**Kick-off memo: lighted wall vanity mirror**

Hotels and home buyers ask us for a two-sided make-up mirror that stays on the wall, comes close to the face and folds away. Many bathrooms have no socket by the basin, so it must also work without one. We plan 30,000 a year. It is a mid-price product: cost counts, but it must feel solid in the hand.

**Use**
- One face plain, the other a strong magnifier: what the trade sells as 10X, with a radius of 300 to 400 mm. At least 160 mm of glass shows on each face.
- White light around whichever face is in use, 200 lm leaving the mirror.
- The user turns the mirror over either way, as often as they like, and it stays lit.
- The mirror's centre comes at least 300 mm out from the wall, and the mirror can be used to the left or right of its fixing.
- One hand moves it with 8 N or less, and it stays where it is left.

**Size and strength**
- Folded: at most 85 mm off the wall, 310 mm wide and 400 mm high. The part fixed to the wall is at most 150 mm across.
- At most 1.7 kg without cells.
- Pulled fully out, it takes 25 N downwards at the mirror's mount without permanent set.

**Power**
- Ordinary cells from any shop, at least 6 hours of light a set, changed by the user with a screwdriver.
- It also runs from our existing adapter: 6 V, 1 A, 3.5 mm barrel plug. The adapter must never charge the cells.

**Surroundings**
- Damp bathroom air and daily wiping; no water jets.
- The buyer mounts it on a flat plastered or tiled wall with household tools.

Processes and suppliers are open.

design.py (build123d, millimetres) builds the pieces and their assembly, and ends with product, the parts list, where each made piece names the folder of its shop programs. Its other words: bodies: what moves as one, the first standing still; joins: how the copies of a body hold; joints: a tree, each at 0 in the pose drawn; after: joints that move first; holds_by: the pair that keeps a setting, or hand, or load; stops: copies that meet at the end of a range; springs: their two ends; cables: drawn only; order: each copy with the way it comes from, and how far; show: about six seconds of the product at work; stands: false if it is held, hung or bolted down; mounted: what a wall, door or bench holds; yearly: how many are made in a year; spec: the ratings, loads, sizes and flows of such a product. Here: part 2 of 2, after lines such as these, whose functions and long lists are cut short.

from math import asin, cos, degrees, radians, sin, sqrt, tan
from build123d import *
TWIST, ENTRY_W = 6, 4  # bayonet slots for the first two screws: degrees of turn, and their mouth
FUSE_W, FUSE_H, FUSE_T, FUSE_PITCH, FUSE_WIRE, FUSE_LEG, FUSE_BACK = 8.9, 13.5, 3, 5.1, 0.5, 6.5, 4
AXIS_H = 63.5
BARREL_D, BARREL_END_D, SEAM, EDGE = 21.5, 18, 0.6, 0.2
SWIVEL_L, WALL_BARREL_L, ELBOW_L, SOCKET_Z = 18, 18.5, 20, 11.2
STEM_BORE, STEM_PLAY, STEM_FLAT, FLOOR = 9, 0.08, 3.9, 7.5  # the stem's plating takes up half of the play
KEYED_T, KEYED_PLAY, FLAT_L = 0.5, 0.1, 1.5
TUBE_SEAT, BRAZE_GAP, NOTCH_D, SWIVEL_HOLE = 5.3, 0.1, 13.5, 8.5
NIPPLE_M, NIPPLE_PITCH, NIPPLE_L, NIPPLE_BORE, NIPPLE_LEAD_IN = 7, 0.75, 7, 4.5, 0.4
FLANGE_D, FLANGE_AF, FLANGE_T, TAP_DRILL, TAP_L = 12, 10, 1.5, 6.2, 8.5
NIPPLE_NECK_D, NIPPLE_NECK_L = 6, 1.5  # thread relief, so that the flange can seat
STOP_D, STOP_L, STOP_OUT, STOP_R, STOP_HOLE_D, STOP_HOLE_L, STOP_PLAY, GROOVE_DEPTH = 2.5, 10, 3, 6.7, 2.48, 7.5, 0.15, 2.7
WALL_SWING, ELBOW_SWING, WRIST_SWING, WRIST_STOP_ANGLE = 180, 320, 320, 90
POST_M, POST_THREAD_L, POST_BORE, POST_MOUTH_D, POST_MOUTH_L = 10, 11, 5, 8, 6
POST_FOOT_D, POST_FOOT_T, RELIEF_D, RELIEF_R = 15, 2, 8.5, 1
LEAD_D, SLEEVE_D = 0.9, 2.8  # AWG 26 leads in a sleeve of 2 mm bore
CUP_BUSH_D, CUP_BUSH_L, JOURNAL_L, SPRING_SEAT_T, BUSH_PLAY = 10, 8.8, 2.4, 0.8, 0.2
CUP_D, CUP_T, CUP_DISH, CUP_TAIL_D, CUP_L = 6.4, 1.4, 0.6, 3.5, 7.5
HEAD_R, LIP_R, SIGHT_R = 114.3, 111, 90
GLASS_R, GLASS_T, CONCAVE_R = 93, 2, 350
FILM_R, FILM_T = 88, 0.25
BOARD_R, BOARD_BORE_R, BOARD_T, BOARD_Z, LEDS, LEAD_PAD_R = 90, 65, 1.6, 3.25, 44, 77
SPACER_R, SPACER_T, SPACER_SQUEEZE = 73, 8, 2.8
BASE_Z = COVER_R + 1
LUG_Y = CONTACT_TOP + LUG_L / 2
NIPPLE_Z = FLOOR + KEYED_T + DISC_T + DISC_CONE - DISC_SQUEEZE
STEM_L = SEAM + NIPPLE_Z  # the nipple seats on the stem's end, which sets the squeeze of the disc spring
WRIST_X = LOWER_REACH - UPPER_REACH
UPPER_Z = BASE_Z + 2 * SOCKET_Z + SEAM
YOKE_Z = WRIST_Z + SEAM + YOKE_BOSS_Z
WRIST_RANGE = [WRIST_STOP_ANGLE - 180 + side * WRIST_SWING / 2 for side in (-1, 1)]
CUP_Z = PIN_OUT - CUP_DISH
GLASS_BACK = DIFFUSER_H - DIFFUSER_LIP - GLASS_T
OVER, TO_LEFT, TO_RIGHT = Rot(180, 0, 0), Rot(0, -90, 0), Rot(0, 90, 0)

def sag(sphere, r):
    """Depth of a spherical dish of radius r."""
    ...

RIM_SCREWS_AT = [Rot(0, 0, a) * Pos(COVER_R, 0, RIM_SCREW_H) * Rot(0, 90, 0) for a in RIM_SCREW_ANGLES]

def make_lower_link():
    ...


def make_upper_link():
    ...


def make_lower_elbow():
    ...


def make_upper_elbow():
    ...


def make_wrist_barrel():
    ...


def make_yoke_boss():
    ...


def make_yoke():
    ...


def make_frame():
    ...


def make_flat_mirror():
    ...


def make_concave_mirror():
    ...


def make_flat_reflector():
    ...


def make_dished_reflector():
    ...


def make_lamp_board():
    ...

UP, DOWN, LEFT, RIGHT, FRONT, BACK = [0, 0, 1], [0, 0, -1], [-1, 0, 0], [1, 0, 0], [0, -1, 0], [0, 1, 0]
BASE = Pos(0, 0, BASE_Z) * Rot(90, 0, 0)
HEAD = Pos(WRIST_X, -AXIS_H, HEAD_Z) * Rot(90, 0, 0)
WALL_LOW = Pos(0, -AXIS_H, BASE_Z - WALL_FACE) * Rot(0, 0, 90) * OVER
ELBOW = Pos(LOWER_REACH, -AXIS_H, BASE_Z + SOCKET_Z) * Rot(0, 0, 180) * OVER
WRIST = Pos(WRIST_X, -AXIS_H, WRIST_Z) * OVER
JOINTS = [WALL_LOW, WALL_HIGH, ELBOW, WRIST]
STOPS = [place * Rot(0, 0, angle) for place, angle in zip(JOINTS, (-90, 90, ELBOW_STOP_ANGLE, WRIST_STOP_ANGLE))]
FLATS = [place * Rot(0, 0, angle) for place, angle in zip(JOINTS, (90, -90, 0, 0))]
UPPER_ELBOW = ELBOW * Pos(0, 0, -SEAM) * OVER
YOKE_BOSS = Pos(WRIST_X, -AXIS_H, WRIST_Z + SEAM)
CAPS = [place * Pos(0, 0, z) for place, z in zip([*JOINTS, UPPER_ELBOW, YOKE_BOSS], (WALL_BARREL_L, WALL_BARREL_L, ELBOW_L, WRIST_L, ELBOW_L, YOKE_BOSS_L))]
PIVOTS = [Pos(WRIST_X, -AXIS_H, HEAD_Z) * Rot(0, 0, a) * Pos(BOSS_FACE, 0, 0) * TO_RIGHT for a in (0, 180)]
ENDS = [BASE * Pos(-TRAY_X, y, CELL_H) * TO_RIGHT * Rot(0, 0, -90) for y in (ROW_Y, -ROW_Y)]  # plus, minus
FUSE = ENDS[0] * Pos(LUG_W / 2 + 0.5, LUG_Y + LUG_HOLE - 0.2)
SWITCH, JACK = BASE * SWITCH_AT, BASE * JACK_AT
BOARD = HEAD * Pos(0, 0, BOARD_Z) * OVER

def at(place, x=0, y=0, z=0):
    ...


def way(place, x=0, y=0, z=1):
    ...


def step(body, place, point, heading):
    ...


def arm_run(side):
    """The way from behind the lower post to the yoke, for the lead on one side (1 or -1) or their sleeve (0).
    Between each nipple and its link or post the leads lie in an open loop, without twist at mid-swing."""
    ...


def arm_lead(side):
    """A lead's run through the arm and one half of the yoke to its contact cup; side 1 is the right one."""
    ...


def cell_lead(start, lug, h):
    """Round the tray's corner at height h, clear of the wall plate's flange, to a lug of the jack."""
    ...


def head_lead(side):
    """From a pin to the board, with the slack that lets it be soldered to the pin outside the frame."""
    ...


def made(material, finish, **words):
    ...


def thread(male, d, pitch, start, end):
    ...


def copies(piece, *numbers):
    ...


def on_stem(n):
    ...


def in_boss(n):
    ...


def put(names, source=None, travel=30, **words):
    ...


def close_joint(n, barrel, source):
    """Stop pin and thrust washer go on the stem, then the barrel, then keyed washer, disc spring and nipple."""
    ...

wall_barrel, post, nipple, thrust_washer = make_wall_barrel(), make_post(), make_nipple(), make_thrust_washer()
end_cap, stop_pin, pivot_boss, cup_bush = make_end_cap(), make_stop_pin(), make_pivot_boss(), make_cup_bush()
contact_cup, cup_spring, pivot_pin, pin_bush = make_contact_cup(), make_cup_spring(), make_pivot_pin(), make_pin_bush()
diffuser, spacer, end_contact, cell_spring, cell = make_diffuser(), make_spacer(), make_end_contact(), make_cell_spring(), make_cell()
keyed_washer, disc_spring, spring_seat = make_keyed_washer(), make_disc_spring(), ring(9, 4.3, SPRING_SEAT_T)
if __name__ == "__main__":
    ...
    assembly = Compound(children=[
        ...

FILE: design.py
        Pos(TUBE_SEAT, -AXIS_H, BASE_Z) * TO_RIGHT * make_lower_link(),  # Lower link-1
        ELBOW * make_lower_elbow(),  # Lower elbow-1
        UPPER_ELBOW * make_upper_elbow(),  # Upper elbow-1
        Pos(WRIST_X + TUBE_SEAT, -AXIS_H, UPPER_Z) * TO_RIGHT * make_upper_link(),  # Upper link-1
        WRIST * make_wrist_barrel(),  # Wrist barrel-1
        YOKE_BOSS * make_yoke_boss(),  # Yoke boss-1

        *[place * Pos(0, 0, -SEAM) * thrust_washer for place in STOPS],  # Thrust washer
        *[place * Pos(0, 0, FLOOR) * keyed_washer for place in FLATS],  # Keyed washer
        *[place * Pos(0, 0, FLOOR + KEYED_T) * disc_spring for place in JOINTS],  # Disc spring
        *[place * Pos(0, 0, NIPPLE_Z) * nipple for place in JOINTS],  # Nipple
        *[place * Pos(STOP_R, 0, STOP_OUT - SEAM) * OVER * stop_pin for place in STOPS],  # Stop pin
        *[place * end_cap for place in CAPS],  # End cap
        Pos(WRIST_X, -AXIS_H, YOKE_Z) * make_yoke(),  # Yoke-1
        *[place * pivot_boss for place in PIVOTS],  # Pivot boss
        *[place * cup_bush for place in PIVOTS],  # Cup bush
        *[place * Pos(0, 0, CUP_BUSH_L) * spring_seat for place in PIVOTS],  # Spring seat
        *[place * Pos(0, 0, CUP_Z + CUP_T) * cup_spring for place in PIVOTS],  # Cup spring
        *[place * Pos(0, 0, CUP_Z) * contact_cup for place in PIVOTS],  # Contact cup
        *[place * pivot_pin for place in PIVOTS],  # Pivot pin
        *[place * pin_bush for place in PIVOTS],  # Pin bush
        HEAD * make_frame(),  # Frame-1
        *[place * diffuser for place in (HEAD, HEAD * OVER)],  # Diffuser
        HEAD * Pos(0, 0, GLASS_BACK) * make_flat_mirror(),  # Flat mirror-1
        HEAD * Pos(0, 0, GLASS_BACK - FILM_T) * make_flat_reflector(),  # Flat reflector-1
        HEAD * OVER * Pos(0, 0, GLASS_BACK) * make_concave_mirror(),  # Concave mirror-1
        HEAD * OVER * Pos(0, 0, GLASS_BACK - FILM_T - sag(CONCAVE_R, SIGHT_R) + sag(CONCAVE_R, FILM_R)) * make_dished_reflector(),  # Dished reflector-1
        *[place * Pos(0, 0, -SPACER_SQUEEZE / 2) * spacer for place in (BOARD * OVER, BOARD * Pos(0, 0, BOARD_T))],  # Spacer
        BOARD * make_lamp_board(),  # Lamp board-1
    ])

SWITCH_UNIT = "rotary on/off switch 1 A, M8 bush with a flat, knurled spindle 4"
STEM_THREAD, PANEL_NUT = thread(False, NIPPLE_M, NIPPLE_PITCH, -STEM_L, TAP_L - STEM_L), thread(False, 8, 0.75, 0, 2)
STEM_PIECES = ("Wall swivel-1", "Wall swivel-1", "Upper elbow-1", "Yoke boss-1")
MADE = {
    "Base cover": made("steel DC01", "nickel"),
    "Wall plate": made("steel DC01", "zinc steel"),
    "Backing plate": made("steel DC01", "zinc steel"),
    "Battery tray": made("ABS", "black plastic"),
    "Battery door": made("ABS", "black plastic"),
    "Bridge contact": made("phosphor bronze", "nickel"),
    "End contact": made("phosphor bronze", "nickel"),
    "Cell spring": made("spring steel", "nickel"),
    "Knob": made("zinc", "nickel"),
    "Post": made("free-cutting steel 11SMnPb30", "nickel", threads=[thread(True, POST_M, 1, -RELIEF_R, -POST_THREAD_L)]),
    "Wall barrel": made("brass C360", "nickel"),
    "Wall swivel": made("free-cutting steel 11SMnPb30", "nickel", threads=[STEM_THREAD, thread(False, NIPPLE_M, NIPPLE_PITCH, SWIVEL_L + STEM_L, SWIVEL_L + STEM_L - TAP_L)]),
    "Lower link": made("structural steel S355", "nickel"),
    "Lower elbow": made("brass C360", "nickel"),
    "Upper elbow": made("free-cutting steel 11SMnPb30", "nickel", threads=[STEM_THREAD]),
    "Upper link": made("structural steel S355", "nickel"),
    "Wrist barrel": made("brass C360", "nickel"),
    "Yoke boss": made("free-cutting steel 11SMnPb30", "nickel", threads=[STEM_THREAD]),
    "Thrust washer": made("phosphor bronze", "phosphor bronze"),
    "Nipple": made("brass C260", "brass", threads=[thread(True, NIPPLE_M, NIPPLE_PITCH, -NIPPLE_NECK_L, -NIPPLE_L)]),
    "Keyed washer": made("stainless spring steel 301", "stainless steel"),
    "Disc spring": made("stainless spring steel 301", "stainless steel", flexible=True),
    "End cap": made("brass C260", "nickel"),
    "Yoke": made("structural steel S355", "nickel"),
    "Pivot boss": made("brass C360", "nickel"),
    "Cup bush": made("PA6", "black plastic"),
    "Cup spring": made("stainless steel 304", "stainless steel"),
    "Contact cup": made("brass C260", "nickel"),
    "Pivot pin": made("brass C260", "nickel"),
    "Pin bush": made("PA6", "grey plastic"),
    "Frame": made("stainless steel 304", "polished stainless steel", set=True),
    "Diffuser": made("PC", "opal white plastic"),
    "Flat reflector": made("PET", "aluminium"),  # both are of aluminised, self-adhesive film
    "Dished reflector": made("PET", "aluminium"),
    "Spacer": made("foam", "white foam"),  # soft open-cell polyether PU of SPACER_KPA, self-adhesive on both faces
    "Lamp board": made("FR4", "white plastic"),  # its LEDs, left out here, give 330 lm together at 15 mA each
}

product = {
    "name": "Lighted wall mirror on a swing arm",
    "yearly": 30000,

    "pieces": {
        **{name: {"folder": name.lower().replace(" ", "_"), **piece} for name, piece in MADE.items()},
        "Flat mirror": {"bought": "plane mirror glass 186 x 2", "material": "glass", "finish": "chrome"},
        "Concave mirror": {"bought": "concave mirror glass 186 x 2, radius 350 (10X), rim ground flat", "material": "glass", "finish": "chrome"},
        "Cell": {"bought": "alkaline C cell LR14 1.5 V", "finish": "dark grey paint", "grams": 68},
        "Switch body": {"bought": SWITCH_UNIT, "finish": "black plastic", "grams": 4, "threads": [thread(True, 8, 0.75, -1, 2.5)]},
        "Switch spindle": {"bought": SWITCH_UNIT, "finish": "nickel", "material": "brass"},
        "Switch nut": {"bought": "knurled ring nut M8x0.75", "finish": "nickel", "material": "brass", "threads": [PANEL_NUT]},
        # the plug-in 6 V adapter that is packed with the mirror is left out
        "Jack": {"bought": "DC panel jack 3.5 x 1.3 with break contact, 6 V 1 A", "finish": "black plastic", "grams": 2, "threads": [thread(True, 8, 0.75, 0, -7)]},
        "Jack nut": {"bought": "panel nut M8x0.75", "finish": "nickel", "material": "brass", "threads": [PANEL_NUT]},
        "Fuse": {"bought": "resettable PTC fuse, radial, 1.35 A hold, 30 V", "finish": "yellow plastic", "grams": 0.5},
        "Grommet": {"bought": "flanged cable bush for a 5 mm hole", "material": "silicone", "finish": "black rubber"},
        "Spring seat": {"bought": "NYLON M4"},
        "Lock washer": {"bought": "toothed lock washer DIN 6797 A10.5", "material": "spring steel", "finish": "zinc steel"},
        "Wall anchor": {"bought": "long-shaft nylon wall plug 6 x 60, rimless, spreading over its last 30 mm", "material": "PA6", "finish": "grey plastic"},
        "Wall screw": {"bought": "TAPPING 4.2x70"},
        "Rim screw": {"bought": "ISO7045 M3x5", "finish": "nickel"},
        "Rim nut": {"bought": "CLINCH M3"},
        "Tray screw": {"bought": "ISO7045 M3x5"},
        "Post nut": {"bought": "ISO4035 M10x1"},  # tightened to 10 N m
        "Stop pin": {"bought": "hardened dowel pin ISO 8734 2.5 x 10", "material": "stainless steel 420", "finish": "stainless steel"},
    },
    "bodies": {
        "base": ["Base cover-1"],
        "knob": ["Knob-1", "Switch spindle-1"],
        "lower arm": ["Wall swivel-1", "Lower link-1", "Lower elbow-1", "End cap-3", *on_stem(1), *on_stem(2)],
        "upper arm": ["Upper elbow-1", "Upper link-1", "Wrist barrel-1", *copies("End cap", 4, 5), *on_stem(3)],
        "yoke": ["Yoke boss-1", "Yoke-1", "End cap-6", *on_stem(4), *in_boss(1), *in_boss(2)],
        "head": ["Frame-1", "Flat mirror-1", "Concave mirror-1", "Flat reflector-1", "Dished reflector-1", "Lamp board-1",
                 *[f"{piece}-{n}" for piece in ("Diffuser", "Spacer", "Pin bush", "Pivot pin") for n in (1, 2)]],
    },

    "joins": [
        # silver brazed by torch, on jigs whose mandrels keep the bores parallel (the wall barrels' in line);
        # then each brass barrel's bearing, floor and chamber are cut to size, before polishing and plating
        *[[a, b, "solder"] for a, b in (
            ("Post-1", "Wall barrel-1"), ("Post-2", "Wall barrel-2"), ("Lower link-1", "Wall swivel-1"),
            ("Lower link-1", "Lower elbow-1"), ("Upper link-1", "Upper elbow-1"), ("Upper link-1", "Wrist barrel-1"),
            ("Yoke-1", "Yoke boss-1"), ("Yoke-1", "Pivot boss-1"), ("Yoke-1", "Pivot boss-2"))],
        # soft soldered
        ["Cell spring-1", "Bridge contact-1", "solder"], ["Cell spring-2", "End contact-2", "solder"], ["Fuse-1", "End contact-1", "solder"],
        # thread locker
        *[[f"Nipple-{n}", piece, "glue"] for n, piece in enumerate(STEM_PIECES, 1)],
        # epoxy keeps the cup bushes in
        ["Cup bush-1", "Pivot boss-1", "glue"], ["Cup bush-2", "Pivot boss-2", "glue"],
        # neutral silicone fills the room round each glass: it holds it against a wipe, and keeps cleaner out
        ["Flat mirror-1", "Diffuser-1", "glue"], ["Concave mirror-1", "Diffuser-2", "glue"],
        # the frame's lips are rolled over the diffusers
        ["Frame-1", "Diffuser-1", "stake"], ["Frame-1", "Diffuser-2", "stake"],
        # self-adhesive faces
        ["Flat reflector-1", "Flat mirror-1", "glue"], ["Spacer-1", "Flat reflector-1", "glue"], ["Spacer-1", "Lamp board-1", "glue"],
        ["Dished reflector-1", "Concave mirror-1", "glue"], ["Spacer-2", "Dished reflector-1", "glue"], ["Spacer-2", "Lamp board-1", "glue"],
        # pushed home
        *[[f"Stop pin-{n}", piece, "press"] for n, piece in enumerate(STEM_PIECES, 1)],
        *[[nut, "Wall plate-1", "press"] for nut in copies("Rim nut", 1, 2, 3)],
        *[[f"End cap-{n}", barrel, "press"] for n, barrel in enumerate(
            ("Wall barrel-1", "Wall barrel-2", "Lower elbow-1", "Wrist barrel-1", "Upper elbow-1", "Yoke boss-1"), 1)],
        *[[piece, "Battery tray-1", "snap"] for piece in ("Bridge contact-1", "End contact-1", "End contact-2", "Battery door-1")],
        ["Knob-1", "Switch spindle-1", "press"], ["Grommet-1", "Post-1", "press"],
        *[join for n in (1, 2) for join in ([f"Pivot pin-{n}", f"Pin bush-{n}", "press"], [f"Pin bush-{n}", "Frame-1", "snap"])],
    ],
    # Each swing joint is greased, and rubs at its thrust washer as well as at its keyed washer. The wall joint has two
    # such sets, and the sprung yoke squeezes both pin bushes; holds_by names one pair of each
    "joints": [
        {"name": "wall", "type": "hinge", "on": "base", "moves": "lower arm", "at": at(WALL_LOW), "axis": DOWN,
         "range": [0, WALL_SWING], "after": {"elbow": 180}, "holds_by": ["Keyed washer-1", "Wall barrel-1"]},
        {"name": "elbow", "type": "hinge", "on": "lower arm", "moves": "upper arm", "at": at(ELBOW), "axis": UP,
         "range": [0, ELBOW_SWING], "after": {"wall": 90, "wrist": -90}, "holds_by": ["Keyed washer-3", "Lower elbow-1"]},
        {"name": "wrist", "type": "hinge", "on": "upper arm", "moves": "yoke", "at": at(WRIST), "axis": UP,
         "range": WRIST_RANGE, "after": {"elbow": 90}, "holds_by": ["Keyed washer-4", "Wrist barrel-1"]},
        {"name": "flip", "type": "hinge", "on": "yoke", "moves": "head", "at": at(HEAD), "axis": RIGHT,
         "after": {"elbow": 90}, "holds_by": ["Pivot boss-1", "Pin bush-1"]},
        {"name": "switch", "type": "hinge", "on": "base", "moves": "knob", "at": at(SWITCH), "axis": way(SWITCH, z=-1),
         "holds_by": ["Switch body-1", "Switch spindle-1"]},
    ],
    # the wall joint's second pin stops in the upper wall barrel too
    "stops": [{"joint": joint, "at": end, "between": [pin, barrel]} for joint, pin, barrel, ends in (
        ("wall", "Stop pin-1", "Wall barrel-1", (0, WALL_SWING)), ("elbow", "Stop pin-3", "Lower elbow-1", (0, ELBOW_SWING)),
        ("wrist", "Stop pin-4", "Wrist barrel-1", WRIST_RANGE)) for end in ends],
    "springs": [{"copy": f"Cup spring-{n}", "from": ["yoke", at(place, z=CUP_Z + CUP_T)], "to": ["yoke", at(place, z=CUP_BUSH_L)]}
                for n, place in enumerate(PIVOTS, 1)],
    # Cells' plus - fuse - jack's centre pin - switch - right cup - pin - board - pin - left cup - jack's sleeve - break contact - cells' minus.
    # A plug opens the break contact, so the adapter never charges the cells.
    # The first entry is no conductor but the glass-silicone sleeve that guards both leads through the arm
    "cables": [{"d": SLEEVE_D, "finish": "white silicone", "through": arm_run(0)}] + [{"d": LEAD_D, "finish": f"{colour} plastic", "through": run} for colour, run in (
        ("red", cell_lead([step("base", FUSE, (FUSE_PITCH + 2, 0, -FUSE_BACK), (1, 0, 0)), step("base", FUSE, (FUSE_PITCH + 8, -10, -FUSE_BACK), (0.5, -1, 0))], 0, 26)),
        ("black", cell_lead([step("base", ENDS[1], (0, LUG_Y, 0), (0, 0, -1)), step("base", ENDS[1], (0, 0, -4), (0, -1, 0))], -2.2, 24.5)),
        ("red", [step("base", JACK, (0, 0, -14), (0, 0, -1)), step("base", SWITCH, (-3, 0, -16), (0, 0, 1))]),
        ("red", [step("base", SWITCH, (3, 0, -16), (1, 0, 0)), step("base", BASE, (9, -29, 32), (0, 1, 0)), *arm_lead(1)]),
        ("black", [step("base", JACK, (2.2, 0, -14), (0, 0, -1)), step("base", BASE, (11, -33, 28), (0, 1, 1)), *arm_lead(-1)]),
        ("red", head_lead(1)), ("black", head_lead(-1)))],
    # Brazed groups are bored to size, polished and plated before anything else goes into them
    # The leads go in from the cups toward the base, one joint at a time: each is drawn through while it is still open,
    # and washers, spring and nipple are slid over the leads.
    "order": [
        put("Base cover-1"),
        {"group": "yoke", "steps": [
            put("Yoke-1"), put("Yoke boss-1", along="Yoke-1"), put("Pivot boss-1, Pivot boss-2", UP),
            put("Stop pin-4", DOWN), put("Thrust washer-4", DOWN),
            # each cup's lead is drawn out at the yoke boss's open top, and from there fed down through its stem
            *[put(piece, side) for n, side in ((1, LEFT), (2, RIGHT)) for piece in in_boss(n)[1:]]]},
        {"group": "upper arm", "steps": [
            put("Upper link-1"), put("Wrist barrel-1", LEFT), put("Upper elbow-1", RIGHT), put("Stop pin-3", DOWN), put("Thrust washer-3", DOWN)]},
        {"group": "lower post", "steps": [put("Wall barrel-1"), put("Post-1", BACK)]},
        {"group": "upper post", "steps": [put("Wall barrel-2"), put("Post-2", BACK)]},
        {"group": "wrist", "steps": [put("@upper arm"), put("@yoke", UP), *[put(piece, DOWN) for piece in on_stem(4)[2:]]]},
        {"group": "arm", "steps": [
            put("Lower link-1"), put("Wall swivel-1", LEFT), put("Lower elbow-1", RIGHT),
            *close_joint(2, "@upper post", UP), put("End cap-2", UP), put("@wrist", UP), *[put(piece, DOWN) for piece in on_stem(3)[2:]],
            # the leads come down the lower link, and are hooked out through the swivel's open lower stem
            *close_joint(1, "@lower post", DOWN),
            put("End cap-1, End cap-3", DOWN), put("End cap-5, End cap-6", UP),
            put("End cap-4", path=[[0, 0, -4], [0, -30, 0]])]},
        put("@arm", FRONT), put("Backing plate-1", BACK, 50),
        put("Lock washer-1, Lock washer-2", BACK, 50), put("Post nut-1, Post nut-2", BACK, 50), put("Grommet-1", BACK, 50),
        put("Switch body-1, Switch spindle-1", path=[way(SWITCH, z=-11), [0, 45, 0]]), put("Switch nut-1", way(SWITCH)), put("Knob-1", way(SWITCH)),
        put("Jack-1", DOWN), put("Jack nut-1", path=[[0, 0, 15], [0, 40, 0]]),
        {"group": "bridge", "steps": [put("Bridge contact-1"), put("Cell spring-1", LEFT)]},
        {"group": "minus", "steps": [put("End contact-2"), put("Cell spring-2", RIGHT)]},
        {"group": "tray", "steps": [put("Battery tray-1"), put("@bridge", BACK), put("@minus", BACK), put("End contact-1", BACK), put("Fuse-1", LEFT)]},
        put("@tray", BACK, 50), put("Tray screw-1, Tray screw-2", BACK, 50),
        {"group": "head", "steps": [
            put("Diffuser-2"), put("Concave mirror-1", FRONT), put("Dished reflector-1", FRONT), put("Spacer-2", FRONT),
            put("Lamp board-1", FRONT), put("Spacer-1", FRONT), put("Flat reflector-1", FRONT), put("Flat mirror-1", FRONT),
            put("Diffuser-1", FRONT), put("Frame-1", FRONT, 40),
            put("Pin bush-1", RIGHT), put("Pin bush-2", LEFT), put("Pivot pin-1", RIGHT), put("Pivot pin-2", LEFT)]},
        put("@head", FRONT, 40),
        *[put(f"Cell-{n}", BACK, 40) for n in (1, 2, 3, 4)], put("Battery door-1", BACK, 40),
        {"group": "plate", "steps": [put("Wall plate-1"), *[put(f"Rim nut-{n}", way(BASE * place, z=-1), 10) for n, place in enumerate(RIM_SCREWS_AT, 1)]]},
        {"group": "wall", "steps": [
            put(", ".join(copies("Wall anchor", 1, 2, 3, 4))), put("@plate", FRONT), put(", ".join(copies("Wall screw", 1, 2, 3, 4)), FRONT, 75),
            *[put(f"Rim screw-{n}", way(BASE * RIM_SCREWS_AT[n - 1]), 10) for n in (1, 2)]]},
        # the base is pushed over two loosened screws and turned clockwise, as the folded arm's weight turns it; the third screw locks it
        # the plate stays on the wall and the base is brought to it
        put("@wall", BACK, turn={"at": at(BASE), "axis": BACK, "angle": TWIST}), put("Rim screw-3", way(BASE * RIM_SCREWS_AT[2]), 10),
    ],
    "show": [
        {"move": {"wall": 45, "elbow": 95, "wrist": -50}, "seconds": 1.8},
        {"move": {"switch": 90}, "seconds": 0.4},
        {"light": True, "seconds": 0.6},
        {"move": {"flip": 180}, "seconds": 1.6},
        {"move": {"wall": 95, "elbow": 175, "wrist": -60, "flip": 165}, "seconds": 1.6},
    ],
    "stands": False,
    "mounted": ["Wall plate-1"],  # by its screws, whose anchors sit in the wall
    "spec": {"volts": 6, "watts": 2.5, "run_hours": 7, "size": [279, None, 360],
             "loads": [{"on": "Yoke boss-1", "newtons": 25, "way": DOWN}, {"joint": "wall", "newton_metres": 9},
                       {"joint": "elbow", "newton_metres": 5}, {"joint": "wrist", "newton_metres": 5}]},
}
